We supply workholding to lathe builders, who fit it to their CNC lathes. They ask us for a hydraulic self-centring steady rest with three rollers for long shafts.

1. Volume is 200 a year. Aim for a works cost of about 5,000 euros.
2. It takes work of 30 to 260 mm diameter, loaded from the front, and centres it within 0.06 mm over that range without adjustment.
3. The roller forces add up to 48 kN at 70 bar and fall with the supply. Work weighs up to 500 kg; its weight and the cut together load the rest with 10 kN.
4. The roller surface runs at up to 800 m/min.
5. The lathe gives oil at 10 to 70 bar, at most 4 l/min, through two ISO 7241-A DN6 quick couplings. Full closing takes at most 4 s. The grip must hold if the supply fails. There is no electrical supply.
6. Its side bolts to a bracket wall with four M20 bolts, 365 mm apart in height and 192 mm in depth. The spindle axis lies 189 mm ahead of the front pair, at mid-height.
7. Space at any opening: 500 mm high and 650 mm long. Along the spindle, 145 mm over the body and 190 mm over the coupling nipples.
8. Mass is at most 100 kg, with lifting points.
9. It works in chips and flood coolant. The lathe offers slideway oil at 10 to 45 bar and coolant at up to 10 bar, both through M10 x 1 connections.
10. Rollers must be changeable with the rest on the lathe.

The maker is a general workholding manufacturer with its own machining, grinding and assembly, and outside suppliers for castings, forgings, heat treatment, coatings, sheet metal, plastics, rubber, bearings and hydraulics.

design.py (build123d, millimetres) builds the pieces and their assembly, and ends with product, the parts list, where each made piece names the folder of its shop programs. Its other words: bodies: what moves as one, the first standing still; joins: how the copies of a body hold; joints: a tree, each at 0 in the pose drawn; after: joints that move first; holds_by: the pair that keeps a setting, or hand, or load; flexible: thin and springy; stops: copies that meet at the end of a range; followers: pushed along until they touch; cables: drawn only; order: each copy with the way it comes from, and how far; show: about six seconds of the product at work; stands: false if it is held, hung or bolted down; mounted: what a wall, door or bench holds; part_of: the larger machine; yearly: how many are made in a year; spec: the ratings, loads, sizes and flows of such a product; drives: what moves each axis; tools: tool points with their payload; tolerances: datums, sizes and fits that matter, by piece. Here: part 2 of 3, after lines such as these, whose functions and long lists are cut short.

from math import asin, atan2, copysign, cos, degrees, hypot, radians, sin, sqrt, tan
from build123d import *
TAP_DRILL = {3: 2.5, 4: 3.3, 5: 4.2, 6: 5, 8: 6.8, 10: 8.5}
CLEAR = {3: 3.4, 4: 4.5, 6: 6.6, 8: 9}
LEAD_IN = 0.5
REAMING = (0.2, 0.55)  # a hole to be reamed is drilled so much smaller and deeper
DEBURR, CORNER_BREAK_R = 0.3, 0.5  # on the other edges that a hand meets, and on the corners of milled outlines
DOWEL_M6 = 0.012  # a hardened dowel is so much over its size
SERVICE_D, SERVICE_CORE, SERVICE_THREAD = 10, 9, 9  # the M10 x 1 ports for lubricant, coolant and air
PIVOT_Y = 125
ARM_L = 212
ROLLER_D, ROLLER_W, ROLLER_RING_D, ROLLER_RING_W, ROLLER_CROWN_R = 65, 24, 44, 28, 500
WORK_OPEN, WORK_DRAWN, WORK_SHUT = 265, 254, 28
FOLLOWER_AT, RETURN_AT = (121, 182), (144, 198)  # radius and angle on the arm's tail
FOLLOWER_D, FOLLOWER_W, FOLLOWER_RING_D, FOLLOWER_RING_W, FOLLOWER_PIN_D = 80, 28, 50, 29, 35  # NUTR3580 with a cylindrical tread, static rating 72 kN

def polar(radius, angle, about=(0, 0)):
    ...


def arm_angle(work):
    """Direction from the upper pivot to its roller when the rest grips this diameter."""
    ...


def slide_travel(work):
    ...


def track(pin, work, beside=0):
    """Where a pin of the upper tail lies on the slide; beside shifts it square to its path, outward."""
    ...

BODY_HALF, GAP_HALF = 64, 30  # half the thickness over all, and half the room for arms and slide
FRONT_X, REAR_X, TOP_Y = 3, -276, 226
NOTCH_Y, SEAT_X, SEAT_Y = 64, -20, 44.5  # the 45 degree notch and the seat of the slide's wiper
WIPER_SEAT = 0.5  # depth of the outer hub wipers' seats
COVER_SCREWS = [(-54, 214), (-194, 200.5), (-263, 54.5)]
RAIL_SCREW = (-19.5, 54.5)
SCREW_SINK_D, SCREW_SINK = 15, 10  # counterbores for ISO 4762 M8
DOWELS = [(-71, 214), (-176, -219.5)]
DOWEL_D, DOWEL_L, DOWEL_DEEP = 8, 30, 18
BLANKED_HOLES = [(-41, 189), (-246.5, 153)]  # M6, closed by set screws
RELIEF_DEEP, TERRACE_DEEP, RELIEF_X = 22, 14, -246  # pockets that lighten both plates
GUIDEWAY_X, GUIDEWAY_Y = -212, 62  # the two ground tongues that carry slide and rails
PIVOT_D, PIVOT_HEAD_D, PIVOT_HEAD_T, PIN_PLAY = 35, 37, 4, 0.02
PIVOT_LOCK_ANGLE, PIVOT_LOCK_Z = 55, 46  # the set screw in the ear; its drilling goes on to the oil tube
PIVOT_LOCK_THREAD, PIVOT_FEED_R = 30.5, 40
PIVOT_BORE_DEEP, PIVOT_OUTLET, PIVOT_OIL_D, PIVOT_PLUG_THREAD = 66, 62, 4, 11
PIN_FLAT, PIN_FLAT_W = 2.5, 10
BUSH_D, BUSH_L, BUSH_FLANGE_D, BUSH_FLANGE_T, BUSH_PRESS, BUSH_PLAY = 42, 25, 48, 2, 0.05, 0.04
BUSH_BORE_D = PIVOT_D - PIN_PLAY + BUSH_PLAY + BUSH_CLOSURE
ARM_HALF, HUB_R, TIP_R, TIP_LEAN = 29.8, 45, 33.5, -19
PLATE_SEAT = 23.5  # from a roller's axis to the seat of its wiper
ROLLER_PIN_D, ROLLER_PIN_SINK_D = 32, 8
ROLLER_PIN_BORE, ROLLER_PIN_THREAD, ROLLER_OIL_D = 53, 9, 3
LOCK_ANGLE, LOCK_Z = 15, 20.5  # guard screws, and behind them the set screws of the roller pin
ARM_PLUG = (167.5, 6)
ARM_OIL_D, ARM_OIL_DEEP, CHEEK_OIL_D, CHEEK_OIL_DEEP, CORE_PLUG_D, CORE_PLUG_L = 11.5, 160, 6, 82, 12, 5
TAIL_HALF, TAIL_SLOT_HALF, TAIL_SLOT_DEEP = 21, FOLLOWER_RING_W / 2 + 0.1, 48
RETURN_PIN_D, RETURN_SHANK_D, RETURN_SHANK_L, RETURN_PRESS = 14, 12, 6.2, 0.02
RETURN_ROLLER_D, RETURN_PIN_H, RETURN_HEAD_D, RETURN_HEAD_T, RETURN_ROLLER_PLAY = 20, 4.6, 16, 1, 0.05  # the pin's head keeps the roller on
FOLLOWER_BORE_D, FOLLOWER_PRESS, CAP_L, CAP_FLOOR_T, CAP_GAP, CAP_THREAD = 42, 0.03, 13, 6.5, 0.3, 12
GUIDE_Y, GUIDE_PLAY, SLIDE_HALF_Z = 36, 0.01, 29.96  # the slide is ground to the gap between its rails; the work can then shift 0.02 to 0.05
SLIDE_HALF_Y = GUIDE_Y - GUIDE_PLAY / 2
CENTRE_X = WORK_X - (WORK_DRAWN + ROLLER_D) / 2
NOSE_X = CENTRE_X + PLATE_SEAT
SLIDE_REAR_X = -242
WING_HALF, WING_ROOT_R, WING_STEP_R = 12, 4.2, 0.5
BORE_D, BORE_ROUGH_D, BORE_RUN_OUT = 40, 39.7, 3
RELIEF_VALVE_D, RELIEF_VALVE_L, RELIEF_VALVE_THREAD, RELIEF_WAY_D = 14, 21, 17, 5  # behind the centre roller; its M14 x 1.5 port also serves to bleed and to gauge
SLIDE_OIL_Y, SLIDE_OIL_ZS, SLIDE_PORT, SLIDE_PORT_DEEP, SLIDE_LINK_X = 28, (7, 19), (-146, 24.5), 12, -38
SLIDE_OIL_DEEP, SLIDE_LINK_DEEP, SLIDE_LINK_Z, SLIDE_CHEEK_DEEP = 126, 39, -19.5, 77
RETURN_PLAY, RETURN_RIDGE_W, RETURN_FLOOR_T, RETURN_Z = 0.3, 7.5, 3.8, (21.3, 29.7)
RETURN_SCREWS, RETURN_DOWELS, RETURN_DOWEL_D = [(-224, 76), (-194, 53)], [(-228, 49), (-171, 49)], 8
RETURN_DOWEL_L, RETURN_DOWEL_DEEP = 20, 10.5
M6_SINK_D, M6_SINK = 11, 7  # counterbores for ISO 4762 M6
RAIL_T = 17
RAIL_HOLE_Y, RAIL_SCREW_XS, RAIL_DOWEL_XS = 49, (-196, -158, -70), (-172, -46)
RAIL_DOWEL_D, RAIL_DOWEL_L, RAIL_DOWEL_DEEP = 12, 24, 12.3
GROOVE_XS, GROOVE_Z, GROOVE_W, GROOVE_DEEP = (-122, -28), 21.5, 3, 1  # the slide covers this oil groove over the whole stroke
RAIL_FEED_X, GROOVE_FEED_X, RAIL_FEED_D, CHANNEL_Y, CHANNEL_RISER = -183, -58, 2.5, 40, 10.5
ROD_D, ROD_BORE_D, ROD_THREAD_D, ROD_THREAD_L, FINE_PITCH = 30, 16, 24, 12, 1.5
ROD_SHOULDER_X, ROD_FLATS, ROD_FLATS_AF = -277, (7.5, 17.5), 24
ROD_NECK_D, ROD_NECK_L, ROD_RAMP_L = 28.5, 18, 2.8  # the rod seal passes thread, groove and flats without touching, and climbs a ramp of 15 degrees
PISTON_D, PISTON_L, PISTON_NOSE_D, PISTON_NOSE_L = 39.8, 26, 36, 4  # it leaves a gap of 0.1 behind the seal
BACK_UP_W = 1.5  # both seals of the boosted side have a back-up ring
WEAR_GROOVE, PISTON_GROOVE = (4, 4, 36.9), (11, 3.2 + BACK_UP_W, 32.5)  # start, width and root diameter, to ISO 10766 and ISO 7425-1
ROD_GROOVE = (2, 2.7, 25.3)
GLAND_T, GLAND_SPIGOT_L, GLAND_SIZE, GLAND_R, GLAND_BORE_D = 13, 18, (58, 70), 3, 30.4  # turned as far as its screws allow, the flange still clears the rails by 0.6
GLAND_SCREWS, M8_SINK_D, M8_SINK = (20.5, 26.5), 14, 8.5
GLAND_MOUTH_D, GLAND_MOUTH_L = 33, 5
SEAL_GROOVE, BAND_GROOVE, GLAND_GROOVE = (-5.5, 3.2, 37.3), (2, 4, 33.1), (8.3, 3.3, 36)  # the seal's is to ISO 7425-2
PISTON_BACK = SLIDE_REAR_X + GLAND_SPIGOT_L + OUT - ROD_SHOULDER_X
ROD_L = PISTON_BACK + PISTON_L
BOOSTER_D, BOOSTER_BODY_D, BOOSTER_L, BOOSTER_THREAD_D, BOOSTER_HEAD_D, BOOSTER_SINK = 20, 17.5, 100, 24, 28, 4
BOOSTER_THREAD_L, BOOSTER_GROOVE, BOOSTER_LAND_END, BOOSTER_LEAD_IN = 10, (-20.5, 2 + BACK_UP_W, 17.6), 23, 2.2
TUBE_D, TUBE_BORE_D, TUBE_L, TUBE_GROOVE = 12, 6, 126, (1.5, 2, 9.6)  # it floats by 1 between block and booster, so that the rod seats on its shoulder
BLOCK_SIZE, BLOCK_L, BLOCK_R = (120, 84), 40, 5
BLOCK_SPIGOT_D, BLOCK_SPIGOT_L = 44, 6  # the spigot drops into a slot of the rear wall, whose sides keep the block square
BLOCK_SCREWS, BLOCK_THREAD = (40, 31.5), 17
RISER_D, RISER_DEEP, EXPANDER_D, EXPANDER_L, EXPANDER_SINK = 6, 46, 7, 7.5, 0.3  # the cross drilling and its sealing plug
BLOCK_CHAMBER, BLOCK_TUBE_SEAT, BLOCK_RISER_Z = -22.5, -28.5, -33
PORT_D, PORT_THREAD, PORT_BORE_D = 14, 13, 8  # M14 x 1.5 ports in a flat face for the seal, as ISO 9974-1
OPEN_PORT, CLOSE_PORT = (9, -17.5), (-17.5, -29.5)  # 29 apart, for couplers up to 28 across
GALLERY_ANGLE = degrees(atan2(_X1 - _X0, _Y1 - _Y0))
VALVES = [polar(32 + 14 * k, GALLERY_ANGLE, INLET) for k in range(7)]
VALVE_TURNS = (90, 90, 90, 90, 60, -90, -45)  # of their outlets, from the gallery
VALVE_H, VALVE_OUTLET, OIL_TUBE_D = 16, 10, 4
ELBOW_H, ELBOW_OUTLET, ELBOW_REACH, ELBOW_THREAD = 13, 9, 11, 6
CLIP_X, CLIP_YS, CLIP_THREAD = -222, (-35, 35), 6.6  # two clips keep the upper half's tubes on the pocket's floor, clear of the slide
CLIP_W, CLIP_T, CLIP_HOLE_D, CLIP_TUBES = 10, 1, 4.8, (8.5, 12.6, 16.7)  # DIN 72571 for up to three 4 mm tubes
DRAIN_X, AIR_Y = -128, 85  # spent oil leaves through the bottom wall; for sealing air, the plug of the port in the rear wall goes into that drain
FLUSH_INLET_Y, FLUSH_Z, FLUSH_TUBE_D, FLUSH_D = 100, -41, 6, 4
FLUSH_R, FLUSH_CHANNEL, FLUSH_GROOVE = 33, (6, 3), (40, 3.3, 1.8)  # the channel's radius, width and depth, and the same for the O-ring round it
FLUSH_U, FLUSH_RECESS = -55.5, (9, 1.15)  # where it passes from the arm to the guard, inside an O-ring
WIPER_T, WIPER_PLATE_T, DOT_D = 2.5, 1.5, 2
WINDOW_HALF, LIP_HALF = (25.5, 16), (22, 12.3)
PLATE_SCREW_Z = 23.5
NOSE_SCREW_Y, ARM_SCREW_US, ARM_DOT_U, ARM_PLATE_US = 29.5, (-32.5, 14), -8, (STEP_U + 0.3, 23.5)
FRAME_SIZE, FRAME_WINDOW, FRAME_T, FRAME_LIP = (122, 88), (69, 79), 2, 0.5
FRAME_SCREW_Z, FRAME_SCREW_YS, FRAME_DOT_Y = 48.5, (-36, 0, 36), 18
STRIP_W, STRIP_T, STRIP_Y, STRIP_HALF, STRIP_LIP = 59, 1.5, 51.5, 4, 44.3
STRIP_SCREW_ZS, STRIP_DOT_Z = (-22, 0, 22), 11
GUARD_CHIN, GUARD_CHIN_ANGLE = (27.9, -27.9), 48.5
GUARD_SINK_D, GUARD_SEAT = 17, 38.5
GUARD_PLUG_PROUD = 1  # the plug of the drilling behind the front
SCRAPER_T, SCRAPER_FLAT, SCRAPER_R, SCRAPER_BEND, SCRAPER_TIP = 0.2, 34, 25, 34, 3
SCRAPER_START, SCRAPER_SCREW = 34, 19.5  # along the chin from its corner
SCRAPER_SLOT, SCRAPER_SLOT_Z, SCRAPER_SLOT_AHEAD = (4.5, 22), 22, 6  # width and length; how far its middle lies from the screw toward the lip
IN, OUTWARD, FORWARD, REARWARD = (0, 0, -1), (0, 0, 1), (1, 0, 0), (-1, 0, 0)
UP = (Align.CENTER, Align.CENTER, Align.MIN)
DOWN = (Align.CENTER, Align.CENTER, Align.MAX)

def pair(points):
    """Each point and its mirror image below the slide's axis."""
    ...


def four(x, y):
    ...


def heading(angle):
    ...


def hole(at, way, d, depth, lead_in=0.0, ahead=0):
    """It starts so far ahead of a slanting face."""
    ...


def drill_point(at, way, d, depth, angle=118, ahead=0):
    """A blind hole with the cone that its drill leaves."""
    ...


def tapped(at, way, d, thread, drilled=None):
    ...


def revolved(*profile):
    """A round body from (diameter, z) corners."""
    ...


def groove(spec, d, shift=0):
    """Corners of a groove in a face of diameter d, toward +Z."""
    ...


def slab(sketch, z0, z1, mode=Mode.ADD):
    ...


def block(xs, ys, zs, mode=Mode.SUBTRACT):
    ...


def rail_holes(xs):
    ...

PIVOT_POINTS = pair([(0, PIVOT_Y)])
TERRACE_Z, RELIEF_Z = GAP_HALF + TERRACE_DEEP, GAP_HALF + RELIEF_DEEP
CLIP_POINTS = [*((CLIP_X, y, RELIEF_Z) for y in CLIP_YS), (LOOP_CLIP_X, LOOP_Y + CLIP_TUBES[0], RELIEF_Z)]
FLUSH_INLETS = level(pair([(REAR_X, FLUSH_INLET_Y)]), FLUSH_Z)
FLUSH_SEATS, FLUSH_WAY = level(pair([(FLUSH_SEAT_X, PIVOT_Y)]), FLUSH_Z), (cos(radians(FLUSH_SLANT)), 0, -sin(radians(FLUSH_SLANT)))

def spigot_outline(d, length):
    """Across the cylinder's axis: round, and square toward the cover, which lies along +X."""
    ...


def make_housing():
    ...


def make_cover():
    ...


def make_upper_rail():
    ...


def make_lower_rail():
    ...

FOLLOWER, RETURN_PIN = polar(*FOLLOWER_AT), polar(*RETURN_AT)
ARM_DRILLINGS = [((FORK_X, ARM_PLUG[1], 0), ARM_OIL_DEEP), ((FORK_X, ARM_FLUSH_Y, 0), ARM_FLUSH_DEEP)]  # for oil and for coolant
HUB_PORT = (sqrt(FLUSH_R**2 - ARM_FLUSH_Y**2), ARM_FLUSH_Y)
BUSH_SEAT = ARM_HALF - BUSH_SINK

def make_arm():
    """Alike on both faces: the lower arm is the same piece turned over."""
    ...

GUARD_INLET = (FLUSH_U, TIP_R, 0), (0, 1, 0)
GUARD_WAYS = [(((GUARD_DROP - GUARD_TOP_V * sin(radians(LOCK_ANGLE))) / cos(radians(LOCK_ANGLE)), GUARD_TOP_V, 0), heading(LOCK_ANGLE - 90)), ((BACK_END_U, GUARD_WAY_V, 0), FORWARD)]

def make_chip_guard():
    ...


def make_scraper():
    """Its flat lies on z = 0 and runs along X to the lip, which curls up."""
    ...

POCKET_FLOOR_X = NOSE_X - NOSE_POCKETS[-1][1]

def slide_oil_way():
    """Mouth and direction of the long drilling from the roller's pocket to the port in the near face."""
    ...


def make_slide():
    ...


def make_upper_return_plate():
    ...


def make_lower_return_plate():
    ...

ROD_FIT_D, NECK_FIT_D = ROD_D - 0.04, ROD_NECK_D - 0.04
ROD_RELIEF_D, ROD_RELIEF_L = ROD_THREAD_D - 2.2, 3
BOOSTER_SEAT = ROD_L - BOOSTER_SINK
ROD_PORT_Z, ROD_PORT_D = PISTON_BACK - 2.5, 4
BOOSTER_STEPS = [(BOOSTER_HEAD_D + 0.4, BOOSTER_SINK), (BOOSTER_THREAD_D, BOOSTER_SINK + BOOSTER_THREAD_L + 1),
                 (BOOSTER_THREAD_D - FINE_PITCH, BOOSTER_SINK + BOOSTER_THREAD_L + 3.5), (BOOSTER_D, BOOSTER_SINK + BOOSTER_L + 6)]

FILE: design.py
BOOSTER_DRILLED = (BOOSTER_D - REAMING[0], BOOSTER_STEPS[-1][1] + REAMING[1])


def make_piston_rod():
    """Along Z from the shoulder that bears on the port block."""
    nose = ROD_L - PISTON_NOSE_L
    with BuildPart() as rod:
        revolved((ROD_BORE_D, -ROD_THREAD_L), (ROD_THREAD_D - 2, -ROD_THREAD_L), (ROD_THREAD_D, 1 - ROD_THREAD_L),
                 (ROD_THREAD_D, -ROD_RELIEF_L), (ROD_RELIEF_D, -ROD_RELIEF_L), (ROD_RELIEF_D, 0), (NECK_FIT_D - 1, 0), (NECK_FIT_D, LEAD_IN),
                 *groove(ROD_GROOVE, NECK_FIT_D), (NECK_FIT_D, ROD_NECK_L), (ROD_FIT_D, ROD_NECK_L + ROD_RAMP_L), (ROD_FIT_D, PISTON_BACK), (PISTON_D, PISTON_BACK),
                 *groove(WEAR_GROOVE, PISTON_D, PISTON_BACK), *groove(PISTON_GROOVE, PISTON_D, PISTON_BACK),
                 (PISTON_D, nose - 2), (PISTON_NOSE_D, nose), (PISTON_NOSE_D, ROD_L), (ROD_BORE_D, ROD_L))
        for d, depth in BOOSTER_STEPS:
            hole((0, 0, ROD_L), (0, 0, -1), d, depth)
        core_d, core_deep = BOOSTER_STEPS[2]
        with Locations((0, 0, ROD_L - core_deep)):
            Cone(BOOSTER_D / 2, core_d / 2, BOOSTER_LEAD_IN, align=DOWN, mode=Mode.SUBTRACT)
        drill_point((0, 0, ROD_L), IN, *BOOSTER_DRILLED, 140)
        hole((ROD_D, 0, ROD_PORT_Z), (-1, 0, 0), ROD_PORT_D, 2 * ROD_D)
        for side in (1, -1):
            block((side * ROD_FLATS_AF / 2, side * ROD_D), (-ROD_D, ROD_D), ROD_FLATS)
    return rod.part


GLAND_FIT_D = BORE_D - 0.05


def make_gland():
    """Along Z from the face that lies on the slide."""
    mouth = GLAND_SPIGOT_L - GLAND_MOUTH_L
    with BuildPart() as gland:
        revolved((GLAND_BORE_D + 1, -GLAND_T), (GLAND_BORE_D, LEAD_IN - GLAND_T), *groove(SEAL_GROOVE, GLAND_BORE_D), *groove(BAND_GROOVE, GLAND_BORE_D),
                 (GLAND_BORE_D, mouth), (GLAND_MOUTH_D, mouth), (GLAND_MOUTH_D, GLAND_SPIGOT_L), (GLAND_FIT_D - 1, GLAND_SPIGOT_L),
                 (GLAND_FIT_D, GLAND_SPIGOT_L - LEAD_IN), *groove(GLAND_GROOVE, GLAND_FIT_D)[::-1], (GLAND_FIT_D, 0), (GLAND_FIT_D, -GLAND_T))
        with BuildSketch():
            RectangleRounded(*GLAND_SIZE, GLAND_R)
            Circle(GLAND_FIT_D / 2 - 0.5, mode=Mode.SUBTRACT)
        extrude(amount=-GLAND_T)
        for x, y in four(*GLAND_SCREWS):
            hole((x, y, -GLAND_T), (0, 0, 1), CLEAR[8], GLAND_T)
            hole((x, y, -GLAND_T), (0, 0, 1), M8_SINK_D, M8_SINK)
    return gland.part


TUBE_FIT_D = TUBE_D - 0.06


def make_feed_tube():
    """Carries the closing oil through the rod; the opening oil flows round it."""
    far = TUBE_L - 2 * TUBE_GROOVE[0] - TUBE_GROOVE[1]
    with BuildPart() as tube:
        revolved((TUBE_BORE_D, 0), (TUBE_FIT_D - 1, 0), (TUBE_FIT_D, LEAD_IN), *groove(TUBE_GROOVE, TUBE_FIT_D), *groove(TUBE_GROOVE, TUBE_FIT_D, far),
                 (TUBE_FIT_D, TUBE_L - LEAD_IN), (TUBE_FIT_D - 1, TUBE_L), (TUBE_BORE_D, TUBE_L))
    return tube.part


BLOCK_FIT_D, BLOCK_SPIGOT_END = BLOCK_SPIGOT_D - 0.15, GAP_HALF - 0.2  # the rod finds the slide's axis before the block is tightened
BLOCK_SHOULDER = ROD_SHOULDER_X - REAR_X
RISER = (0, -BLOCK_SIZE[1] / 2, BLOCK_RISER_Z), (0, 1, 0)
BLOCK_PASSAGES = [(OPEN_PORT, BLOCK_SIZE[0] / 2 - 6), (CLOSE_PORT, BLOCK_SIZE[0] / 2 + 1)]


def make_port_block():
    with BuildPart() as ports:
        with BuildSketch():
            RectangleRounded(*BLOCK_SIZE, BLOCK_R)
        extrude(amount=-BLOCK_L)
        chamfer(ports.edges().filter_by(Plane.XY), DEBURR)
        slab(spigot_outline(BLOCK_FIT_D, BLOCK_SPIGOT_END), 0, BLOCK_SPIGOT_L)
        chamfer(ports.edges().group_by(Axis.Z)[-1], LEAD_IN)
        front, inward = (0, 0, BLOCK_SPIGOT_L), (0, 0, -1)
        hole(front, inward, ROD_NECK_D, BLOCK_SPIGOT_L - BLOCK_SHOULDER, 1)
        for d, z in ((ROD_THREAD_D, BLOCK_SHOULDER - ROD_THREAD_L - 3), (ROD_THREAD_D - FINE_PITCH, BLOCK_CHAMBER), (TUBE_D, BLOCK_TUBE_SEAT), (TUBE_BORE_D, BLOCK_RISER_Z - 1)):
            hole(front, inward, d, BLOCK_SPIGOT_L - z)
        for (y, z), reach in BLOCK_PASSAGES:
            for d, depth in ((PORT_D, PORT_THREAD), (PORT_D - FINE_PITCH, PORT_THREAD + 3), (PORT_BORE_D, reach)):
                hole((-BLOCK_SIZE[0] / 2, y, z), (1, 0, 0), d, depth)
        hole((0, 0, BLOCK_CHAMBER), inward, TUBE_D, 1, 1)
        drill_point(*RISER, EXPANDER_D, EXPANDER_L + EXPANDER_SINK)
        drill_point(*RISER, RISER_D, RISER_DEEP)
        for x, y in four(*BLOCK_SCREWS):
            hole((x, y, -BLOCK_L), (0, 0, 1), CLEAR[8], BLOCK_L)
            hole((x, y, -BLOCK_L), (0, 0, 1), M8_SINK_D, M8_SINK, DEBURR)
    return ports.part


# ======== Pins, each drawn down from its near end, with its flats toward +X
PIVOT_L, PIVOT_FLAT_AT = 2 * BODY_HALF - 0.5, BODY_HALF - PIVOT_LOCK_Z
ROLLER_PIN_L = 2 * ARM_HALF
ROLLER_FLATS_AT = (ARM_HALF - LOCK_Z, ARM_HALF + LOCK_Z)


def pin_flat(d, at):
    block((d / 2 - PIN_FLAT, d), (-d, d), (-at - PIN_FLAT_W / 2, -at + PIN_FLAT_W / 2))


def make_pivot_pin():
    d = PIVOT_D - PIN_PLAY
    with BuildPart() as pin:
        revolved((0, 0), (PIVOT_HEAD_D - 1, 0), (PIVOT_HEAD_D, -LEAD_IN), (PIVOT_HEAD_D, -PIVOT_HEAD_T), (d, -PIVOT_HEAD_T), (d, 1 - PIVOT_L), (d - 2, -PIVOT_L), (0, -PIVOT_L))
        tapped((0, 0, 0), IN, 8, PIVOT_PLUG_THREAD, PIVOT_BORE_DEEP)
        pin_flat(PIVOT_D, PIVOT_FLAT_AT)
        for depth in (PIVOT_FLAT_AT, PIVOT_OUTLET):
            hole((0, 0, -depth), REARWARD, PIVOT_OIL_D, PIVOT_D)
    return pin.part


def make_roller_pin():
    with BuildPart() as pin:
        Cylinder((ROLLER_PIN_D - PIN_PLAY) / 2, ROLLER_PIN_L, align=DOWN)
        chamfer(pin.edges().filter_by(GeomType.CIRCLE), LEAD_IN)
        tapped((0, 0, 0), IN, 6, ROLLER_PIN_THREAD, ROLLER_PIN_BORE)
        hole((0, 0, 0), IN, 6, 1, (ROLLER_PIN_SINK_D - 6) / 2)
        for depth in ROLLER_FLATS_AT:
            pin_flat(ROLLER_PIN_D, depth)
        for depth in (ARM_HALF, ROLLER_FLATS_AT[1]):
            hole((0, 0, -depth), REARWARD, ROLLER_OIL_D, ROLLER_PIN_D)
    return pin.part


FOLLOWER_HEAD_T = TAIL_HALF - FOLLOWER_RING_W / 2
FOLLOWER_PIN_L = FOLLOWER_HEAD_T + FOLLOWER_RING_W + CAP_L - CAP_FLOOR_T - CAP_GAP
FOLLOWER_OIL_DEEP = TAIL_HALF + 2
CAP_SINK_D = 2.24 * 8  # for the head of an ISO 10642 M8


def make_follower_pin():
    head, d = FOLLOWER_BORE_D + FOLLOWER_PRESS, FOLLOWER_PIN_D - PIN_PLAY
    with BuildPart() as pin:
        revolved((0, 0), (head, 0), (head, LEAD_IN - FOLLOWER_HEAD_T), (head - 1, -FOLLOWER_HEAD_T), (d, -FOLLOWER_HEAD_T), (d, LEAD_IN - FOLLOWER_PIN_L), (d - 1, -FOLLOWER_PIN_L), (0, -FOLLOWER_PIN_L))
        tapped((0, 0, 0), IN, 5, ELBOW_THREAD, FOLLOWER_OIL_DEEP)
        hole((0, 0, -TAIL_HALF), REARWARD, ROLLER_OIL_D, FOLLOWER_PIN_D)
        tapped((0, 0, -FOLLOWER_PIN_L), OUTWARD, 8, CAP_THREAD)
    return pin.part


def make_follower_cap():
    """Down from the rim that bears on the follower's ring."""
    d, floor = FOLLOWER_BORE_D - PIN_PLAY, CAP_FLOOR_T - CAP_L
    with BuildPart() as cap:
        revolved((FOLLOWER_PIN_D + 1, 0), (d - 1, 0), (d, -LEAD_IN), (d, -CAP_L), (CAP_SINK_D, -CAP_L), (CLEAR[8], (CAP_SINK_D - CLEAR[8]) / 2 - CAP_L),
                 (CLEAR[8], floor), (FOLLOWER_PIN_D, floor), (FOLLOWER_PIN_D, -LEAD_IN))
    return cap.part


def make_pivot_bush():
    """Down from the underside of its flange."""
    d, bore, end = BUSH_D + BUSH_PRESS, BUSH_BORE_D, BUSH_FLANGE_T - BUSH_L
    with BuildPart() as bush:
        revolved((bore + 2, BUSH_FLANGE_T), (BUSH_FLANGE_D, BUSH_FLANGE_T), (BUSH_FLANGE_D, 0), (d, 0), (d, end + LEAD_IN), (d - 1, end), (bore + 1, end),
                 (bore, end + LEAD_IN), (bore, BUSH_FLANGE_T - 1))
    return bush.part


RETURN_NECK = RETURN_PIN_H - RETURN_HEAD_T
RETURN_ROLLER_STEPS = [(RETURN_HEAD_D + 0.4, RETURN_NECK - 0.1), (RETURN_PIN_D + RETURN_ROLLER_PLAY, 0.1)]  # diameter and lower end of recess and bore


def make_return_pin():
    """Its journal stands on z = 0."""
    d = RETURN_SHANK_D + RETURN_PRESS
    with BuildPart() as pin:
        revolved((0, RETURN_PIN_H), (RETURN_HEAD_D, RETURN_PIN_H), (RETURN_HEAD_D, RETURN_NECK), (RETURN_PIN_D, RETURN_NECK), (RETURN_PIN_D, 0), (d, 0),
                 (d, LEAD_IN - RETURN_SHANK_L), (d - 1, -RETURN_SHANK_L), (0, -RETURN_SHANK_L))
    return pin.part


def make_return_roller():
    """In the axes of its pin."""
    (recess, step), (bore, end) = RETURN_ROLLER_STEPS
    with BuildPart() as roller:
        revolved((recess, RETURN_PIN_H), (RETURN_ROLLER_D, RETURN_PIN_H), (RETURN_ROLLER_D, end), (bore, end), (bore, step), (recess, step))
    return roller.part


# ======== Wipers
NOSE_SCREWS = four(NOSE_SCREW_Y, PLATE_SCREW_Z)
ARM_SCREWS = pair([(u, PLATE_SCREW_Z) for u in ARM_SCREW_US])
FRAME_SCREWS = [(side * FRAME_SCREW_Z, y) for y in FRAME_SCREW_YS for side in (1, -1)]
STRIP_SCREWS = [(z, STRIP_Y) for z in STRIP_SCREW_ZS]


def sheet_piece(xs, ys, thickness, screws, screw_d, window=None, dots=(), shift=0):
    """A rectangle of sheet; shift draws its window out toward +X."""
    with BuildPart() as sheet:
        with BuildSketch():
            with Locations((sum(xs) / 2, sum(ys) / 2)):
                RectangleRounded(xs[1] - xs[0], ys[1] - ys[0], 0.5)
            if window:
                with Locations((shift, 0)):
                    RectangleRounded(2 * (window[0] + shift), 2 * window[1], 0.3, mode=Mode.SUBTRACT)
            with Locations(screws):
                Circle(CLEAR[screw_d] / 2, mode=Mode.SUBTRACT)
            if dots:
                with Locations(dots):
                    Circle(DOT_D / 2, mode=Mode.SUBTRACT)
        extrude(amount=thickness)
    return sheet.part


def span(size):
    return (-size / 2, size / 2)


def make_nose_plate():
    return sheet_piece(span(2 * GUIDE_Y - 0.4), span(2 * ARM_HALF), WIPER_PLATE_T, NOSE_SCREWS, 4, WINDOW_HALF, pair([(0, PLATE_SCREW_Z)]))


def make_nose_wiper():
    return sheet_piece(span(2 * GUIDE_Y - 0.4), span(2 * ARM_HALF), WIPER_T, NOSE_SCREWS, 4, LIP_HALF)


def make_arm_plate():
    return sheet_piece(ARM_PLATE_US, span(2 * ARM_HALF), WIPER_PLATE_T, ARM_SCREWS, 4, WINDOW_HALF, pair([(ARM_DOT_U, PLATE_SCREW_Z)]))

def make_arm_wiper():
    return sheet_piece(ARM_PLATE_US, span(2 * ARM_HALF), WIPER_T, ARM_SCREWS, 4, LIP_HALF, shift=2)


def make_slide_frame():
    return sheet_piece(*map(span, FRAME_SIZE), FRAME_T, FRAME_SCREWS, 4, [s / 2 for s in FRAME_WINDOW], four(FRAME_SCREW_Z, FRAME_DOT_Y))


def make_slide_wiper():
    return sheet_piece(*map(span, FRAME_SIZE), FRAME_T, FRAME_SCREWS, 4, (SLIDE_HALF_Z - FRAME_LIP, SLIDE_HALF_Y - FRAME_LIP))


def make_hub_strip():
    """Y is the distance from the pivot."""
    return sheet_piece(span(STRIP_W), (STRIP_Y - STRIP_HALF, STRIP_Y + STRIP_HALF), STRIP_T, STRIP_SCREWS, 3, dots=[(STRIP_DOT_Z, STRIP_Y), (-STRIP_DOT_Z, STRIP_Y)])


def make_hub_wiper():
    return sheet_piece(span(STRIP_W), (STRIP_LIP, STRIP_Y + STRIP_HALF), STRIP_T, STRIP_SCREWS, 3)


# ======== Bought parts
def socket(z, across_flats, depth):
    with BuildSketch(Plane.XY.offset(z)) as hexagon:
        RegularPolygon(across_flats / 2, 6, major_radius=False)
    extrude(hexagon.sketch, -depth, mode=Mode.SUBTRACT)


def shank(d, length):
    return (d, 0), (d, 0.6 - length), (d - 1.2, -length), (0, -length)


def make_cap_screw(d, length):
    head, key = {6: (10, 5), 8: (13, 6)}[d]
    with BuildPart() as screw:
        revolved((0, d), (head - d / 6, d), (head, 0.9 * d), (head, 0), *shank(d, length))
        socket(d, key, 0.55 * d)
    return screw.part


def make_button_screw(d, length):
    head, height, key = 1.9 * d, 0.55 * d, {3: 2, 4: 2.5}[d]
    with BuildPart() as screw:
        with BuildSketch(Plane.XZ):
            with BuildLine():
                Polyline((0.4 * d, height), (0, height), (0, -length), (0.4 * d, -length), (d / 2, 0.1 * d - length), (d / 2, 0), (head / 2, 0), (head / 2, 0.15 * height))
                RadiusArc((head / 2, 0.15 * height), (0.4 * d, height), -1.2 * d)
            make_face()
        revolve(axis=Axis.Z)
        socket(height, key, 0.6 * height)
    return screw.part


def make_sunk_screw(d, length):
    """Down from the top of its head."""
    with BuildPart() as screw:
        revolved((0, 0), (2.24 * d, 0), (d, -0.62 * d), *shank(d, length)[1:])
        socket(0, 5, 0.4 * d)
    return screw.part


def make_set_screw(d, length):
    with BuildPart() as screw:
        revolved((0, 0), *shank(d, length))
        socket(0, d / 2, 0.39 * length)
    return screw.part


def make_dowel(d, length):
    with BuildPart() as dowel:
        Cylinder(d / 2, length, align=UP)
        chamfer(dowel.edges().filter_by(GeomType.CIRCLE), 0.6)
    return dowel.part


def make_o_ring(bore, cord):
    with BuildPart() as ring:
        Torus((bore + cord) / 2, cord / 2)
    return ring.part


def make_ring(bore, outer, width):
    """Rings of bearings and seals, about their middle plane."""
    with BuildPart() as ring:
        Cylinder(outer / 2, width)
        Cylinder(bore / 2, width, mode=Mode.SUBTRACT)
    return ring.part


def make_inner_ring(bore, outer, width):
    """A track roller's ring, with its oil groove and hole."""
    with BuildPart() as ring:
        add(make_ring(bore, outer, width))
        Cylinder(bore / 2 + 0.6, ROLLER_OIL_D, mode=Mode.SUBTRACT)
        hole((0, 0, 0), REARWARD, ROLLER_OIL_D - 1, outer)
    return ring.part


def make_spring_pin(d, length):
    """As fitted."""
    with BuildPart() as pin:
        add(make_dowel(d, length))
        Cylinder(0.3 * d, length, align=UP, mode=Mode.SUBTRACT)
        block((0, d), span(0.5), (0, length))
    return pin.part


def make_roller_tyre(bore, outer, width, crown=None):
    """The outer ring of a track roller, crowned or cylindrical."""
    half = width / 2 - 0.6
    shoulder = outer / 2 - (half**2 / 2 / crown if crown else 0)
    with BuildPart() as tyre:
        with BuildSketch(Plane.XZ):
            with BuildLine():
                if crown:
                    ThreePointArc((shoulder, -half), (outer / 2, 0), (shoulder, half))
                else:
                    Line((shoulder, -half), (shoulder, half))
                Polyline((shoulder, half), (shoulder - 0.6, width / 2), (bore / 2, width / 2), (bore / 2, -width / 2), (shoulder - 0.6, -width / 2), (shoulder, -half))
            make_face()
        revolve(axis=Axis.Z)
    return tyre.part


def make_booster():
    """Down from the underside of its head. The supply comes in at the tail and leaves, boosted, at the head; its waist takes the opening line."""
    land = BOOSTER_D - 0.06
    with BuildPart() as booster:
        revolved((4, 3), (BOOSTER_HEAD_D, 3), (BOOSTER_HEAD_D, 0), (BOOSTER_THREAD_D, 0), (BOOSTER_THREAD_D, -BOOSTER_THREAD_L), (land, -BOOSTER_THREAD_L),
                 *groove(BOOSTER_GROOVE, land)[::-1], (land, -BOOSTER_LAND_END), (BOOSTER_BODY_D, -BOOSTER_LAND_END - 1), (BOOSTER_BODY_D, -BOOSTER_L),
                 (TUBE_D + 1, -BOOSTER_L), (TUBE_D, LEAD_IN - BOOSTER_L), (TUBE_D, 11.5 - BOOSTER_L), (4, 11.5 - BOOSTER_L))
        socket(3, 10, 6)
        hole((BOOSTER_BODY_D / 2, 0, -40), (-1, 0, 0), 3, 4)
    return booster.part


def make_relief_valve():
    """Up from the edge that seals on the floor of its port; it is shut as drawn."""
    top, nose = RELIEF_VALVE_L - 0.5, RELIEF_VALVE_D - 2.5
    with BuildPart() as valve:
        revolved((0, 4), (RELIEF_WAY_D, 4), (RELIEF_WAY_D, 0), (nose, 0), (nose, 6), (RELIEF_VALVE_D, 7), (RELIEF_VALVE_D, top), (0, top))
        socket(top, 6, 5)
    return valve.part


def make_nipple():
    """Up from the face of the port; a poppet shuts its tip until the hose is on."""
    with BuildPart() as nipple:
        revolved((7, -11), (PORT_D - 1.5, -11), (PORT_D, -10.2), (PORT_D, 0), (18.5, 0), (18.5, 14), (16.5, 14.5), (16.5, 16), (17.5, 16.5), (17.5, 20), (13.5, 22), (13.5, 25),
                 (15, 26), (15, 29.5), (11.8, 31), (11.8, 38.8), (10.4, 39.5), (7, 39.5), (7, 38), (3, 38), (2.4, 39.5), (0, 39.5), (0, 34), (7, 34))
        with BuildSketch(Plane.XY.offset(1.5)):
            RegularPolygon(9.5, 6, major_radius=False)
            Circle(6, mode=Mode.SUBTRACT)
        extrude(amount=11.5)
    return nipple.part


def make_metering_valve():
    """Up from its seat, with a swivel outlet toward +X."""
    with BuildPart() as valve:
        Cylinder(4, 5.5, align=DOWN)
        with BuildSketch():
            RegularPolygon(5.5, 6, major_radius=False)
        extrude(amount=4)
        Cylinder(5.4, VALVE_H, align=UP)
        with Locations(Plane((0, 0, VALVE_OUTLET), z_dir=(1, 0, 0))):
            Cylinder(3.8, 10, align=UP)
        socket(VALVE_H, 4, 2)
        hole((0, 0, -5.5), (0, 0, 1), 2.5, 5.5 + VALVE_OUTLET)
        hole((0, 0, VALVE_OUTLET), (1, 0, 0), OIL_TUBE_D + 0.1, 10)
    return valve.part


def make_tube_fitting():
    with BuildPart() as fitting:
        revolved((2.5, -5), (6, -5), (6, 0), (9, 0), (9, 12), (OIL_TUBE_D + 0.1, 12), (OIL_TUBE_D + 0.1, 3), (2.5, 3))
        with BuildSketch():
            RegularPolygon(5, 6, major_radius=False)
            Circle(3, mode=Mode.SUBTRACT)
        extrude(amount=4)
    return fitting.part


def make_tube_elbow():
    """Up from its seat, with a swivel outlet toward +X."""
    with BuildPart() as elbow:
        Cylinder(2.5, 4.5, align=DOWN)
        with BuildSketch():
            RegularPolygon(4, 6, major_radius=False)
        extrude(amount=3)
        Cylinder(3.95, ELBOW_H, align=UP)
        with Locations(Plane((0, 0, ELBOW_OUTLET), z_dir=FORWARD)):
            Cylinder(3.6, ELBOW_REACH, align=UP)
        socket(ELBOW_H, 3, 1.5)
        hole((0, 0, -4.5), OUTWARD, 2.5, 4.5 + ELBOW_OUTLET)
        hole((0, 0, ELBOW_OUTLET), FORWARD, OIL_TUBE_D + 0.1, ELBOW_REACH)
    return elbow.part


def make_tube_cartridge(seat, tube):
    """Down from its collar."""
    with BuildPart() as cartridge:
        revolved((tube - 1.5, -9), (seat - 0.4, -9), (seat + 0.09, -8), (seat + 0.09, 0), (seat + 1.2, 0), (seat + 1.2, 1.5), (tube + 0.1, 1.5), (tube + 0.1, -8), (tube - 1.5, -8))
    return cartridge.part


def make_core_plug():
    with BuildPart() as plug:
        revolved((0, -CORE_PLUG_L), (CORE_PLUG_D - 0.4, -CORE_PLUG_L), (CORE_PLUG_D + 0.09, 1 - CORE_PLUG_L), (CORE_PLUG_D + 0.09, 0), (CORE_PLUG_D - 2, 0),
                 (CORE_PLUG_D - 2, 1 - CORE_PLUG_L), (0, 1 - CORE_PLUG_L))
    return plug.part


def make_expander():
    """As set: its ball has spread the sleeve into the wall of the hole."""
    d = EXPANDER_D + 0.03
    with BuildPart() as plug:
        revolved((0, -EXPANDER_L), (d - 1, -EXPANDER_L), (d, 0.5 - EXPANDER_L), (d, 0), (d - 2, 0), (d - 2, -3), (0, -3))
        with Locations((0, 0, -3.2)):
            Sphere(d / 2 - 0.8)
    return plug.part


def make_tube_clip(tubes):
    """Its foot lies on z = 0, and its bow holds the tubes toward +X."""
    centre, bow = (CLIP_TUBES[0] + CLIP_TUBES[tubes - 1]) / 2, CLIP_TUBES[tubes - 1] - CLIP_TUBES[0] + OIL_TUBE_D + 0.1
    with BuildPart() as clip:
        with BuildSketch(Plane.XZ):
            with Locations((centre, 0)):
                RectangleRounded(bow + 2 * CLIP_T, 2 * (OIL_TUBE_D + CLIP_T), OIL_TUBE_D / 2 + CLIP_T)
            with Locations((-CLIP_W / 2, 0)):
                Rectangle(CLIP_W / 2 + CLIP_TUBES[0], CLIP_T, align=Align.MIN)
            with Locations((centre, 0)):
                RectangleRounded(bow, 2 * OIL_TUBE_D, OIL_TUBE_D / 2, mode=Mode.SUBTRACT)
            split(bisect_by=Plane.XZ, keep=Keep.BOTTOM)
        extrude(amount=CLIP_W / 2, both=True)
        hole((0, 0, 0), OUTWARD, CLIP_HOLE_D, CLIP_T)
    return clip.part


# ======== Places: the rest stands on its lower edge, with the housing toward the viewer
BODY = Location((0, 0, TOP_Y), (90, 0, 0))
OVER = Rot(180, 0, 0)
HALVES = (BODY, BODY * OVER)
ARMS = [half * Pos(0, PIVOT_Y) * Rot(0, 0, arm_angle(WORK_DRAWN)) for half in HALVES]
TIPS = [arm * Pos(ARM_L, 0) * Rot(0, 0, TIP_LEAN) for arm in ARMS]
UPRIGHT = [ARMS[0], ARMS[1] * OVER]  # the arms' axes with Z toward the viewer
SIDES = (1, -1)


def facing(at, out, x_dir=None):
    """A place whose Z points along out."""
    return Plane(at, x_dir=x_dir, z_dir=out).location


def along(x):
    """On the cylinder's axis, with Z toward the work."""
    return BODY * Pos(x, 0, 0) * Rot(0, 90, 0)


def middle(spec):
    return Pos(0, 0, spec[0] + spec[1] / 2)


def backed(spec):
    """The grooves of a back-up ring and of its seal, which share one groove."""
    start, width, root = spec
    return (start, BACK_UP_W, root), (start + BACK_UP_W, width - BACK_UP_W, root)


def on_tail(k, point, z=0):
    return UPRIGHT[k] * Pos(point[0], SIDES[k] * point[1], z)


ROD, GLAND, PORT_BLOCK = along(ROD_SHOULDER_X), along(SLIDE_REAR_X), along(REAR_X)
FEED_TUBE, BOOSTER = along(REAR_X + BLOCK_TUBE_SEAT), ROD * Pos(0, 0, BOOSTER_SEAT)
PIVOTS = [BODY * Pos(0, s * PIVOT_Y) * Rot(0, 0, s * PIVOT_LOCK_ANGLE) for s in SIDES]
ROLLERS = [*(on_tail(k, (ARM_L, 0)) * Rot(0, 0, s * (TIP_LEAN + LOCK_ANGLE)) for k, s in enumerate(SIDES)), BODY * Pos(CENTRE_X, 0)]
FOLLOWERS = [on_tail(k, FOLLOWER) for k in (0, 1)]
NOSE = BODY * facing((NOSE_X, 0, 0), (1, 0, 0), (0, 1, 0))
ARM_SEATS = [t * facing((0, -PLATE_SEAT, 0), (0, -1, 0), (1, 0, 0)) for t in TIPS]
FRAME = along(SEAT_X)
STRIPS = [half * Pos(x, PIVOT_Y) * flip * Rot(0, 90, 0) for half in HALVES for x, flip in ((FRONT_X - WIPER_SEAT, Pos()), (FRONT_X, OVER))]
SCRAPERS = [t * facing((*polar(SCRAPER_START, GUARD_CHIN_ANGLE, GUARD_CHIN), 0), heading(GUARD_CHIN_ANGLE - 90), heading(GUARD_CHIN_ANGLE + 180)) for t in TIPS]
VALVE_PLACES = [BODY * facing((x, y, TERRACE_Z), IN, heading(GALLERY_ANGLE + a)) for (x, y), a in zip(VALVES, VALVE_TURNS)]
CLIPS = [BODY * facing(at, IN, toward) for at, toward in zip(CLIP_POINTS, (REARWARD, REARWARD, (0, -1, 0)))]
ELBOWS = [p * facing((0, 0, z), OUTWARD, REARWARD) for p, z in zip([*FOLLOWERS, BODY * Pos(*SLIDE_PORT)], (TAIL_HALF, TAIL_HALF, SLIDE_HALF_Z))]
FITTINGS = [BODY * facing((RAIL_FEED_X, s * GUIDEWAY_Y, GROOVE_Z), (0, s, 0)) for s in SIDES]
CARTRIDGES = [p * facing((-PIVOT_FEED_R - 0.2, 0, PIVOT_LOCK_Z), (-1, 0, 0)) for p in PIVOTS]
# At the rear and at the front of the cover's upper pocket, and of its lower one
FLUSH_CARTRIDGES = [BODY * place for (_, y, z), seat in zip(FLUSH_INLETS, FLUSH_SEATS)
                    for place in (facing((RELIEF_X - 0.5, y, z), FORWARD), facing(seat, -Vector(FLUSH_WAY)) * Pos(0, 0, 0.5))]
GUARD_PLUGS = [t * facing(at, -Vector(way)) * Pos(0, 0, proud) for t in TIPS for (at, way), proud in zip(GUARD_WAYS, (GUARD_PLUG_PROUD, 0))]
RETURN_PINS = [on_tail(k, RETURN_PIN, -TAIL_HALF) * OVER for k in (0, 1)]
PISTON = ROD * Pos(0, 0, PISTON_BACK)
PIN_LOCK = ROLLER_PIN_D / 2 - PIN_FLAT + 8
OIL_WAY = BODY * facing(slide_oil_way()[0], -Vector(slide_oil_way()[1]))

if __name__ == "__main__":
    arm, guard, scraper = make_arm(), make_chip_guard(), make_scraper()
    pivot_pin, roller_pin, follower_pin, return_pin = make_pivot_pin(), make_roller_pin(), make_follower_pin(), make_return_pin()
    arm_plate, arm_wiper, hub_strip, hub_wiper = make_arm_plate(), make_arm_wiper(), make_hub_strip(), make_hub_wiper()
    bush, follower_cap, return_roller = make_pivot_bush(), make_follower_cap(), make_return_roller()
    roller_ring, roller = make_inner_ring(ROLLER_PIN_D, ROLLER_RING_D, ROLLER_RING_W), make_roller_tyre(ROLLER_RING_D + 0.04, ROLLER_D, ROLLER_W, ROLLER_CROWN_R)
    follower_ring, follower = make_inner_ring(FOLLOWER_PIN_D, FOLLOWER_RING_D, FOLLOWER_RING_W), make_roller_tyre(FOLLOWER_RING_D + 0.04, FOLLOWER_D, FOLLOWER_W)
    cap = {size: make_cap_screw(*size) for size in ((8, 100), (8, 45), (8, 35), (8, 20), (8, 16), (6, 25), (6, 20))}
    button = {size: make_button_screw(*size) for size in ((4, 10), (4, 8), (4, 6), (3, 8))}
    grub = {size: make_set_screw(*size) for size in ((10, 8), (8, 12), (8, 8), (8, 6), (6, 6), (6, 5), (5, 5))}
    cover_dowel, rail_dowel, return_dowel = make_dowel(DOWEL_D, DOWEL_L), make_dowel(RAIL_DOWEL_D + DOWEL_M6, RAIL_DOWEL_L), make_spring_pin(RETURN_DOWEL_D + DOWEL_M6, RETURN_DOWEL_L)
    nipple, valve, fitting, elbow, clip, core_plug = make_nipple(), make_metering_valve(), make_tube_fitting(), make_tube_elbow(), make_tube_clip(3), make_core_plug()
    cartridge, flush_cartridge, sunk_screw = make_tube_cartridge(TAP_DRILL[8], OIL_TUBE_D), make_tube_cartridge(SERVICE_CORE, FLUSH_TUBE_D), make_sunk_screw(8, 16)
    tube_ring, hub_seal, flush_seal, guard_seal = make_o_ring(9.5, 1.5), make_o_ring(47.5, 2.5), make_o_ring(77.5, 2.5), make_o_ring(6, 1.5)
    (piston_back_up, piston_seal), (booster_back_up, booster_seal) = backed(PISTON_GROOVE), backed(BOOSTER_GROOVE)
    wiper_stack = WIPER_T + WIPER_PLATE_T

    assembly = Compound(children=[
        BODY * make_housing(),  # Housing-1
        BODY * make_cover(),  # Cover-1
        BODY * make_upper_rail(),  # Upper rail-1
        BODY * make_lower_rail(),  # Lower rail-1
        *[BODY * Pos(x, y, BODY_HALF - SCREW_SINK) * cap[8, 100] for x, y in pair(COVER_SCREWS)],  # Cover screw
        *[BODY * Pos(x, y, BODY_HALF - SCREW_SINK) * cap[8, 35] for x, y in pair([RAIL_SCREW])],  # Rail front screw
        *[BODY * Pos(x, y, GAP_HALF - RAIL_T + M6_SINK) * OVER * cap[6, 20] for x, y in pair(rail_holes(RAIL_SCREW_XS))],  # Rail screw
        *[BODY * Pos(x, y, GAP_HALF - RAIL_DOWEL_L / 2) * rail_dowel for x, y in pair(rail_holes(RAIL_DOWEL_XS))],  # Rail dowel
        *[BODY * Pos(x, y, DOWEL_DEEP - GAP_HALF - DOWEL_L) * cover_dowel for x, y in DOWELS],  # Cover dowel
        *[BODY * Pos(x, y, BODY_HALF - 1) * grub[6, 6] for x, y in pair(BLANKED_HOLES)],  # Blanking screw
        *[p * Pos(0, 0, BODY_HALF) * pivot_pin for p in PIVOTS],  # Pivot pin
        *[p * Pos(0, 0, BODY_HALF - 1) * grub[8, 8] for p in PIVOTS],  # Pivot plug
        *[p * facing((PIVOT_D / 2 - PIN_FLAT + 12, 0, PIVOT_LOCK_Z), (1, 0, 0)) * grub[8, 12] for p in PIVOTS],  # Pivot lock
        *[p * hub_wiper for p in STRIPS],  # Hub wiper
        *[p * Pos(0, 0, STRIP_T) * hub_strip for p in STRIPS],  # Hub strip
        *[p * Pos(x, y, 2 * STRIP_T) * button[3, 8] for p in STRIPS for x, y in STRIP_SCREWS],  # Strip screw
        FRAME * make_slide_wiper(),  # Slide wiper-1
        FRAME * Pos(0, 0, FRAME_T) * make_slide_frame(),  # Slide frame-1
        *[FRAME * Pos(x, y, 2 * FRAME_T) * button[4, 10] for x, y in FRAME_SCREWS],  # Frame screw
        *[p * valve for p in VALVE_PLACES],  # Metering valve
        *[p * fitting for p in FITTINGS],  # Tube fitting
        *[p * cartridge for p in CARTRIDGES],  # Tube cartridge
        *[p * clip for p in CLIPS[:2]],  # Tube clip
        CLIPS[2] * make_tube_clip(1),  # Loop clip-1
        *[p * Pos(0, 0, CLIP_T) * button[4, 6] for p in CLIPS],  # Clip screw
        *[p * elbow for p in ELBOWS],  # Tube elbow
        BODY * facing((REAR_X, AIR_Y, 0), REARWARD) * Pos(0, 0, 1) * grub[10, 8],  # Air plug-1
        *[p * flush_cartridge for p in FLUSH_CARTRIDGES],  # Flush cartridge
        *[BODY * Pos(x, y, -(ARM_HALF + GAP_HALF + FLUSH_GROOVE[2]) / 2) * flush_seal for x, y in PIVOT_POINTS],  # Flush seal
        PORT_BLOCK * make_port_block(),  # Port block-1
        *[PORT_BLOCK * Pos(x, y, M8_SINK - BLOCK_L) * OVER * cap[8, 45] for x, y in four(*BLOCK_SCREWS)],  # Block screw
        PORT_BLOCK * facing((0, EXPANDER_SINK - BLOCK_SIZE[1] / 2, BLOCK_RISER_Z), (0, -1, 0)) * make_expander(),  # Block plug-1
        *[PORT_BLOCK * facing((-BLOCK_SIZE[0] / 2, y, z), (-1, 0, 0), (0, 1, 0)) * nipple for y, z in (OPEN_PORT, CLOSE_PORT)],  # Nipple
        ROD * make_piston_rod(),  # Piston rod-1
        ROD * middle(ROD_GROOVE) * make_o_ring(25, 2),  # Rod O-ring-1
        PISTON * middle(WEAR_GROOVE) * make_ring(WEAR_GROOVE[2], BORE_D - 0.04, WEAR_GROOVE[1] - 0.1),  # Wear ring-1
        PISTON * middle(piston_seal) * make_ring(PISTON_GROOVE[2], BORE_D + 0.9, piston_seal[1] - 0.85),  # Piston seal-1
        PISTON * middle(piston_back_up) * make_ring(PISTON_GROOVE[2], BORE_D - 0.02, BACK_UP_W - 0.1),  # Piston back-up ring-1
        BOOSTER * make_booster(),  # Booster-1
        BOOSTER * middle(booster_seal) * make_o_ring(17.5, 1.5),  # Booster O-ring-1
        BOOSTER * middle(booster_back_up) * make_ring(BOOSTER_GROOVE[2], BOOSTER_D, BACK_UP_W - 0.1),  # Booster back-up ring-1
        FEED_TUBE * make_feed_tube(),  # Feed tube-1
        *[FEED_TUBE * end * middle(TUBE_GROOVE) * tube_ring for end in (Pos(), Pos(0, 0, TUBE_L) * OVER)],  # Tube O-ring
        BODY * make_slide(),  # Slide-1
        GLAND * make_gland(),  # Gland-1
        GLAND * middle(GLAND_GROOVE) * make_o_ring(36, 2.5),  # Gland O-ring-1
        GLAND * middle(SEAL_GROOVE) * make_ring(ROD_D - 0.95, SEAL_GROOVE[2], SEAL_GROOVE[1] - 0.85),  # Rod seal-1
        GLAND * middle(BAND_GROOVE) * make_ring(ROD_D, BAND_GROOVE[2], BAND_GROOVE[1] - 0.1),  # Guide band-1
        *[GLAND * Pos(x, y, M8_SINK - GLAND_T) * OVER * cap[8, 20] for x, y in four(*GLAND_SCREWS)],  # Gland screw
        BODY * make_upper_return_plate(),  # Upper return plate-1
        BODY * make_lower_return_plate(),  # Lower return plate-1
        *[BODY * Pos(x, y, M6_SINK - RETURN_Z[1]) * OVER * cap[6, 25] for x, y in pair(RETURN_SCREWS)],  # Return screw
        *[BODY * Pos(x, y, -WING_HALF - RETURN_DOWEL_L / 2) * return_dowel for x, y in pair(RETURN_DOWELS)],  # Return dowel
        along(POCKET_FLOOR_X - RELIEF_VALVE_L) * make_relief_valve(),  # Relief valve-1
        OIL_WAY * Pos(0, 0, -1.2) * grub[10, 8],  # Oil way plug-1
        BODY * facing((SLIDE_LINK_X, SLIDE_OIL_Y, 1.3 - SLIDE_HALF_Z), (0, 0, -1)) * grub[5, 5],  # Slide plug-1
        BODY * facing((SLIDE_LINK_X, SLIDE_HALF_Y - 0.3, SLIDE_LINK_Z), (0, 1, 0)) * grub[5, 5],  # Slide plug-2
        NOSE * make_nose_wiper(),  # Nose wiper-1
        NOSE * Pos(0, 0, WIPER_T) * make_nose_plate(),  # Nose plate-1
        *[p * arm for p in ARMS],  # Arm
        *[p * face * Pos(0, 0, BUSH_SEAT) * bush for p in UPRIGHT for face in (Pos(), OVER)],  # Pivot bush
        *[p * Pos(0, 0, s * (BUSH_SEAT + GAP_HALF) / 2) * hub_seal for p in UPRIGHT for s in SIDES],  # Hub seal
        *[on_tail(k, HUB_PORT, ARM_HALF - 0.4) * grub[6, 6] for k in (0, 1)],  # Hub plug
        *[p * follower_ring for p in FOLLOWERS],  # Follower ring
        *[p * follower for p in FOLLOWERS],  # Follower
        *[p * Pos(0, 0, TAIL_HALF) * follower_pin for p in FOLLOWERS],  # Follower pin
        *[p * Pos(0, 0, -FOLLOWER_RING_W / 2) * follower_cap for p in FOLLOWERS],  # Follower cap
        *[p * Pos(0, 0, -FOLLOWER_RING_W / 2 - CAP_L) * OVER * sunk_screw for p in FOLLOWERS],  # Follower screw
        *[p * return_pin for p in RETURN_PINS],  # Return pin
        *[p * return_roller for p in RETURN_PINS],  # Return roller
        *[p * facing(mouth, FORWARD) * core_plug for p in ARMS for mouth, _ in ARM_DRILLINGS],  # Core plug
        *[p * facing((*ARM_PLUG, s * (ARM_HALF - 0.4)), (0, 0, s)) * grub[6, 6] for p in ARMS for s in SIDES],  # Arm plug
        *[p * roller_ring for p in ROLLERS],  # Roller ring
        *[p * roller for p in ROLLERS],  # Roller
        *[p * Pos(0, 0, ARM_HALF) * roller_pin for p in ROLLERS],  # Roller pin
        *[p * Pos(0, 0, ARM_HALF - 1.5) * grub[6, 6] for p in ROLLERS],  # Pin plug
        *[p * facing((PIN_LOCK, 0, z), (1, 0, 0)) * grub[8, 8] for p in ROLLERS for z in (-LOCK_Z, LOCK_Z)][:5],  # Pin lock
        *[p * arm_wiper for p in ARM_SEATS],  # Arm wiper
        *[p * Pos(0, 0, WIPER_T) * arm_plate for p in ARM_SEATS],  # Arm plate
        *[p * Pos(x, y, wiper_stack) * button[4, 8] for p, screws in zip([*ARM_SEATS, NOSE], (ARM_SCREWS, ARM_SCREWS, NOSE_SCREWS)) for x, y in screws],  # Plate screw
        *[p * guard for p in TIPS],  # Chip guard
        *[p * facing((*polar(GUARD_SEAT, LOCK_ANGLE), s * LOCK_Z), heading(LOCK_ANGLE)) * cap[8, 16] for p in TIPS for s in SIDES],  # Guard screw
        *[p * facing(*GUARD_INLET) * Pos(0, 0, FLUSH_RECESS[1] / 2) * guard_seal for p in TIPS],  # Guard O-ring
        *[p * grub[6, 5] for p in GUARD_PLUGS[::2]],  # Guard plug
        *[p * grub[8, 6] for p in GUARD_PLUGS[1::2]],  # Gallery plug
        *[p * scraper for p in SCRAPERS],  # Scraper
        *[p * Pos(SCRAPER_START - SCRAPER_SCREW, s * SCRAPER_SLOT_Z, SCRAPER_T) * button[4, 6] for p in SCRAPERS for s in SIDES],  # Scraper screw
    ])


# ======== The product
def names(piece, *numbers):
    return [f"{piece}-{n}" for n in numbers]


def run(piece, first, last):
    return names(piece, *range(first, last + 1))


def point(place, *at):
    return list((place * Pos(*at)).position)


def way(place, *direction):
    return list((place * Pos(*direction)).position - place.position)


def made(folder, material, finish, **more):
    return {"folder": folder, "material": material, "finish": finish, **more}


def bought(name, material, finish, grams, *threads):
    return {"bought": name, "material": material, "finish": finish, "grams": grams, **({"threads": list(threads)} if threads else {})}


def thread(male, d, pitch, start, end):
    return {"male": male, "d": d, "pitch": pitch, "from": list(start), "to": list(end)}


def put(copies, direction=None, travel=60, **more):
    step = {"put": [copies] if isinstance(copies, str) else copies, **more}
    return step | {"from": list(direction), "travel": travel} if direction else step


NEAR, FAR, AHEAD, BEHIND = (0, -1, 0), (0, 1, 0), (1, 0, 0), (-1, 0, 0)
TOOL_STEEL, ALLOY, CASE, BEARING = "tool steel O1", "alloy steel 42CrMo4", "case-hardening steel 16MnCr5", "bearing steel 100Cr6"
BRONZE, STAINLESS, NBR = "phosphor bronze", "stainless steel 304", "rubber NBR"
BLACK, GREY, NICKEL, BRIGHT, RUBBER = "blackened steel", "steel", "#909094 matt nickel plating", "stainless steel", "black rubber"
WORK_ROLLER, CAM_ROLLER = "sealed crowned steady-rest roller bearing 32x65x28, P5", "track roller bearing NUTR3580 (35x80x29), cylindrical tread, oiled through its ring"

def arm_copies(k):
    """All that swings with arm k, 1 or 2."""
    ones = ("Arm", "Hub plug", "Follower ring", "Follower pin", "Follower cap", "Follower screw", "Tube elbow", "Return pin", "Roller ring", "Roller pin", "Pin plug",
            "Arm wiper", "Arm plate", "Chip guard", "Guard O-ring", "Guard plug", "Gallery plug")
    twos = ("Pivot bush", "Hub seal", "Core plug", "Arm plug", "Pin lock", "Guard screw", "Scraper screw")
    return [f"{p}-{k}" for p in ones] + [c for p in twos for c in run(p, 2 * k - 1, 2 * k)] + run("Plate screw", 4 * k - 3, 4 * k)


def arm_steps(k):
    place, seat, lock = ARMS[k - 1], ARM_SEATS[k - 1], way(ROLLERS[k - 1], 1, 0, 0)
    near, far = 2 * k - 1, 2 * k
    return [
        put(f"Arm-{k}"),
        put(run("Core plug", near, far), way(place, 1, 0, 0), 90),
        put(f"Arm plug-{near}", way(place, 0, 0, 1), 20), put(f"Arm plug-{far}", way(place, 0, 0, -1), 20), put(f"Hub plug-{k}", NEAR, 20),
        put(f"Pivot bush-{near}", NEAR, 30), put(f"Pivot bush-{far}", FAR, 30),
        put(f"Hub seal-{near}", NEAR, 10), put(f"Hub seal-{far}", FAR, 10),
        {"group": f"return {k}", "steps": [put(f"Return pin-{k}"), put(f"Return roller-{k}", NEAR, 15)]}, put(f"@return {k}", FAR, 30),
        put([f"Follower ring-{k}", f"Follower-{k}"], way(place, -1, 0, 0), 90),
        put(f"Follower pin-{k}", NEAR), put(f"Follower cap-{k}", FAR, 30), put(f"Follower screw-{k}", FAR, 30), put(f"Tube elbow-{k}", NEAR, 20),
        put([f"Roller ring-{k}", f"Roller-{k}"], way(place, 1, 0, 0), 80),
        put(f"Roller pin-{k}", NEAR, 70), put(f"Pin plug-{k}", NEAR, 20), put(run("Pin lock", near, far), lock, 30),
        put(f"Arm wiper-{k}", way(seat, 0, 0, 1), 30), put(f"Arm plate-{k}", way(seat, 0, 0, 1), 30), put(run("Plate screw", 4 * k - 3, 4 * k), way(seat, 0, 0, 1), 30),
    ]


def guard_steps(k):
    lock, chin = way(ROLLERS[k - 1], 1, 0, 0), way(SCRAPERS[k - 1], 0, 0, 1)
    plugs = [put(f"{name}-{k}", way(place, 0, 0, 1), 20) for name, place in zip(("Guard plug", "Gallery plug"), GUARD_PLUGS[2 * k - 2:])]
    return [{"group": f"guard {k}", "steps": [put(f"Chip guard-{k}"), *plugs, put(f"Guard O-ring-{k}", way(TIPS[k - 1], 0, -1, 0), 10)]},
            put(f"@guard {k}", lock, 120), put(run("Guard screw", 2 * k - 1, 2 * k), lock, 40),
            put(f"Scraper-{k}", chin, 30), put(run("Scraper screw", 2 * k - 1, 2 * k), chin, 20)]


def station(x, y, z, angle, body="frame"):
    return [body, point(BODY, x, y, z), way(BODY, *heading(angle))]


def mouth(place, depth, sense=-1, body="frame"):
    """A tube's end in a straight fitting; sense is 1 if it leaves there."""
    return [body, point(place, 0, 0, depth), way(place, 0, 0, sense)]


def elbow_mouth(k, body):
    return [body, point(ELBOWS[k], 6, 0, ELBOW_OUTLET), way(ELBOWS[k], -1, 0, 0)]


def oil_tube(valve, end, *between):
    """From a metering valve through (x, y, z, heading) points in the housing to a fitting."""
    start = VALVE_PLACES[valve]
    return {"d": OIL_TUBE_D, "finish": "white plastic", "through": [["frame", point(start, 6, 0, VALVE_OUTLET), way(start, 1, 0, 0)], *(station(*at) for at in between), end]}


FLOOR_LANE = RELIEF_Z - OIL_TUBE_D / 2


def clipped(lane):
    """A tube's stations under the two clips."""
    return [(CLIP_X - CLIP_TUBES[lane], y + end, FLOOR_LANE, 90) for y in CLIP_YS for end in span(CLIP_W)]


def scrapers(set_back):
    return {"upper scraper": set_back, "lower scraper": set_back}


def stroke(work):
    """The slide's place for this diameter, and how far the followers have rolled up their cams."""
    (x0, y0), (x1, y1) = (track(FOLLOWER_AT, d) for d in (WORK_DRAWN, work))
    rolled = degrees(copysign(hypot(x1 - x0, y1 - y0), x0 - x1) / (FOLLOWER_D / 2))
    return {"slide": slide_travel(work), "upper follower": -rolled, "lower follower": rolled}


SWING = [arm_angle(WORK_DRAWN) - arm_angle(work) for work in (WORK_OPEN, WORK_SHUT)]
SET_BACK = [SCRAPER_SLOT_AHEAD + end for end in span(SCRAPER_SLOT[1] - 4)]  # until an end of the slot meets the M4 screw
WORKING_SET_BACK = 10

product = {
    "name": "Hydraulic self-centring steady rest, 30 to 260 mm",
    "yearly": 200,
    "part_of": "CNC lathe",
    "stands": False,
    "mounted": ["Cover-1"],
    "pieces": {
        "Housing": made("housing", TOOL_STEEL, BLACK),
        "Cover": made("cover", TOOL_STEEL, BLACK),
        "Upper rail": made("upper_rail", ALLOY, BLACK),
        "Lower rail": made("lower_rail", ALLOY, BLACK),
        "Arm": made("arm", TOOL_STEEL, NICKEL),
        "Slide": made("slide", ALLOY, NICKEL),
        "Upper return plate": made("upper_return_plate", ALLOY, BLACK),
        "Lower return plate": made("lower_return_plate", ALLOY, BLACK),
        "Piston rod": made("piston_rod", ALLOY, "chrome", threads=[thread(True, ROD_THREAD_D, FINE_PITCH, (0, 0, -ROD_RELIEF_L), (0, 0, -ROD_THREAD_L))]),
        "Gland": made("gland", ALLOY, BLACK),
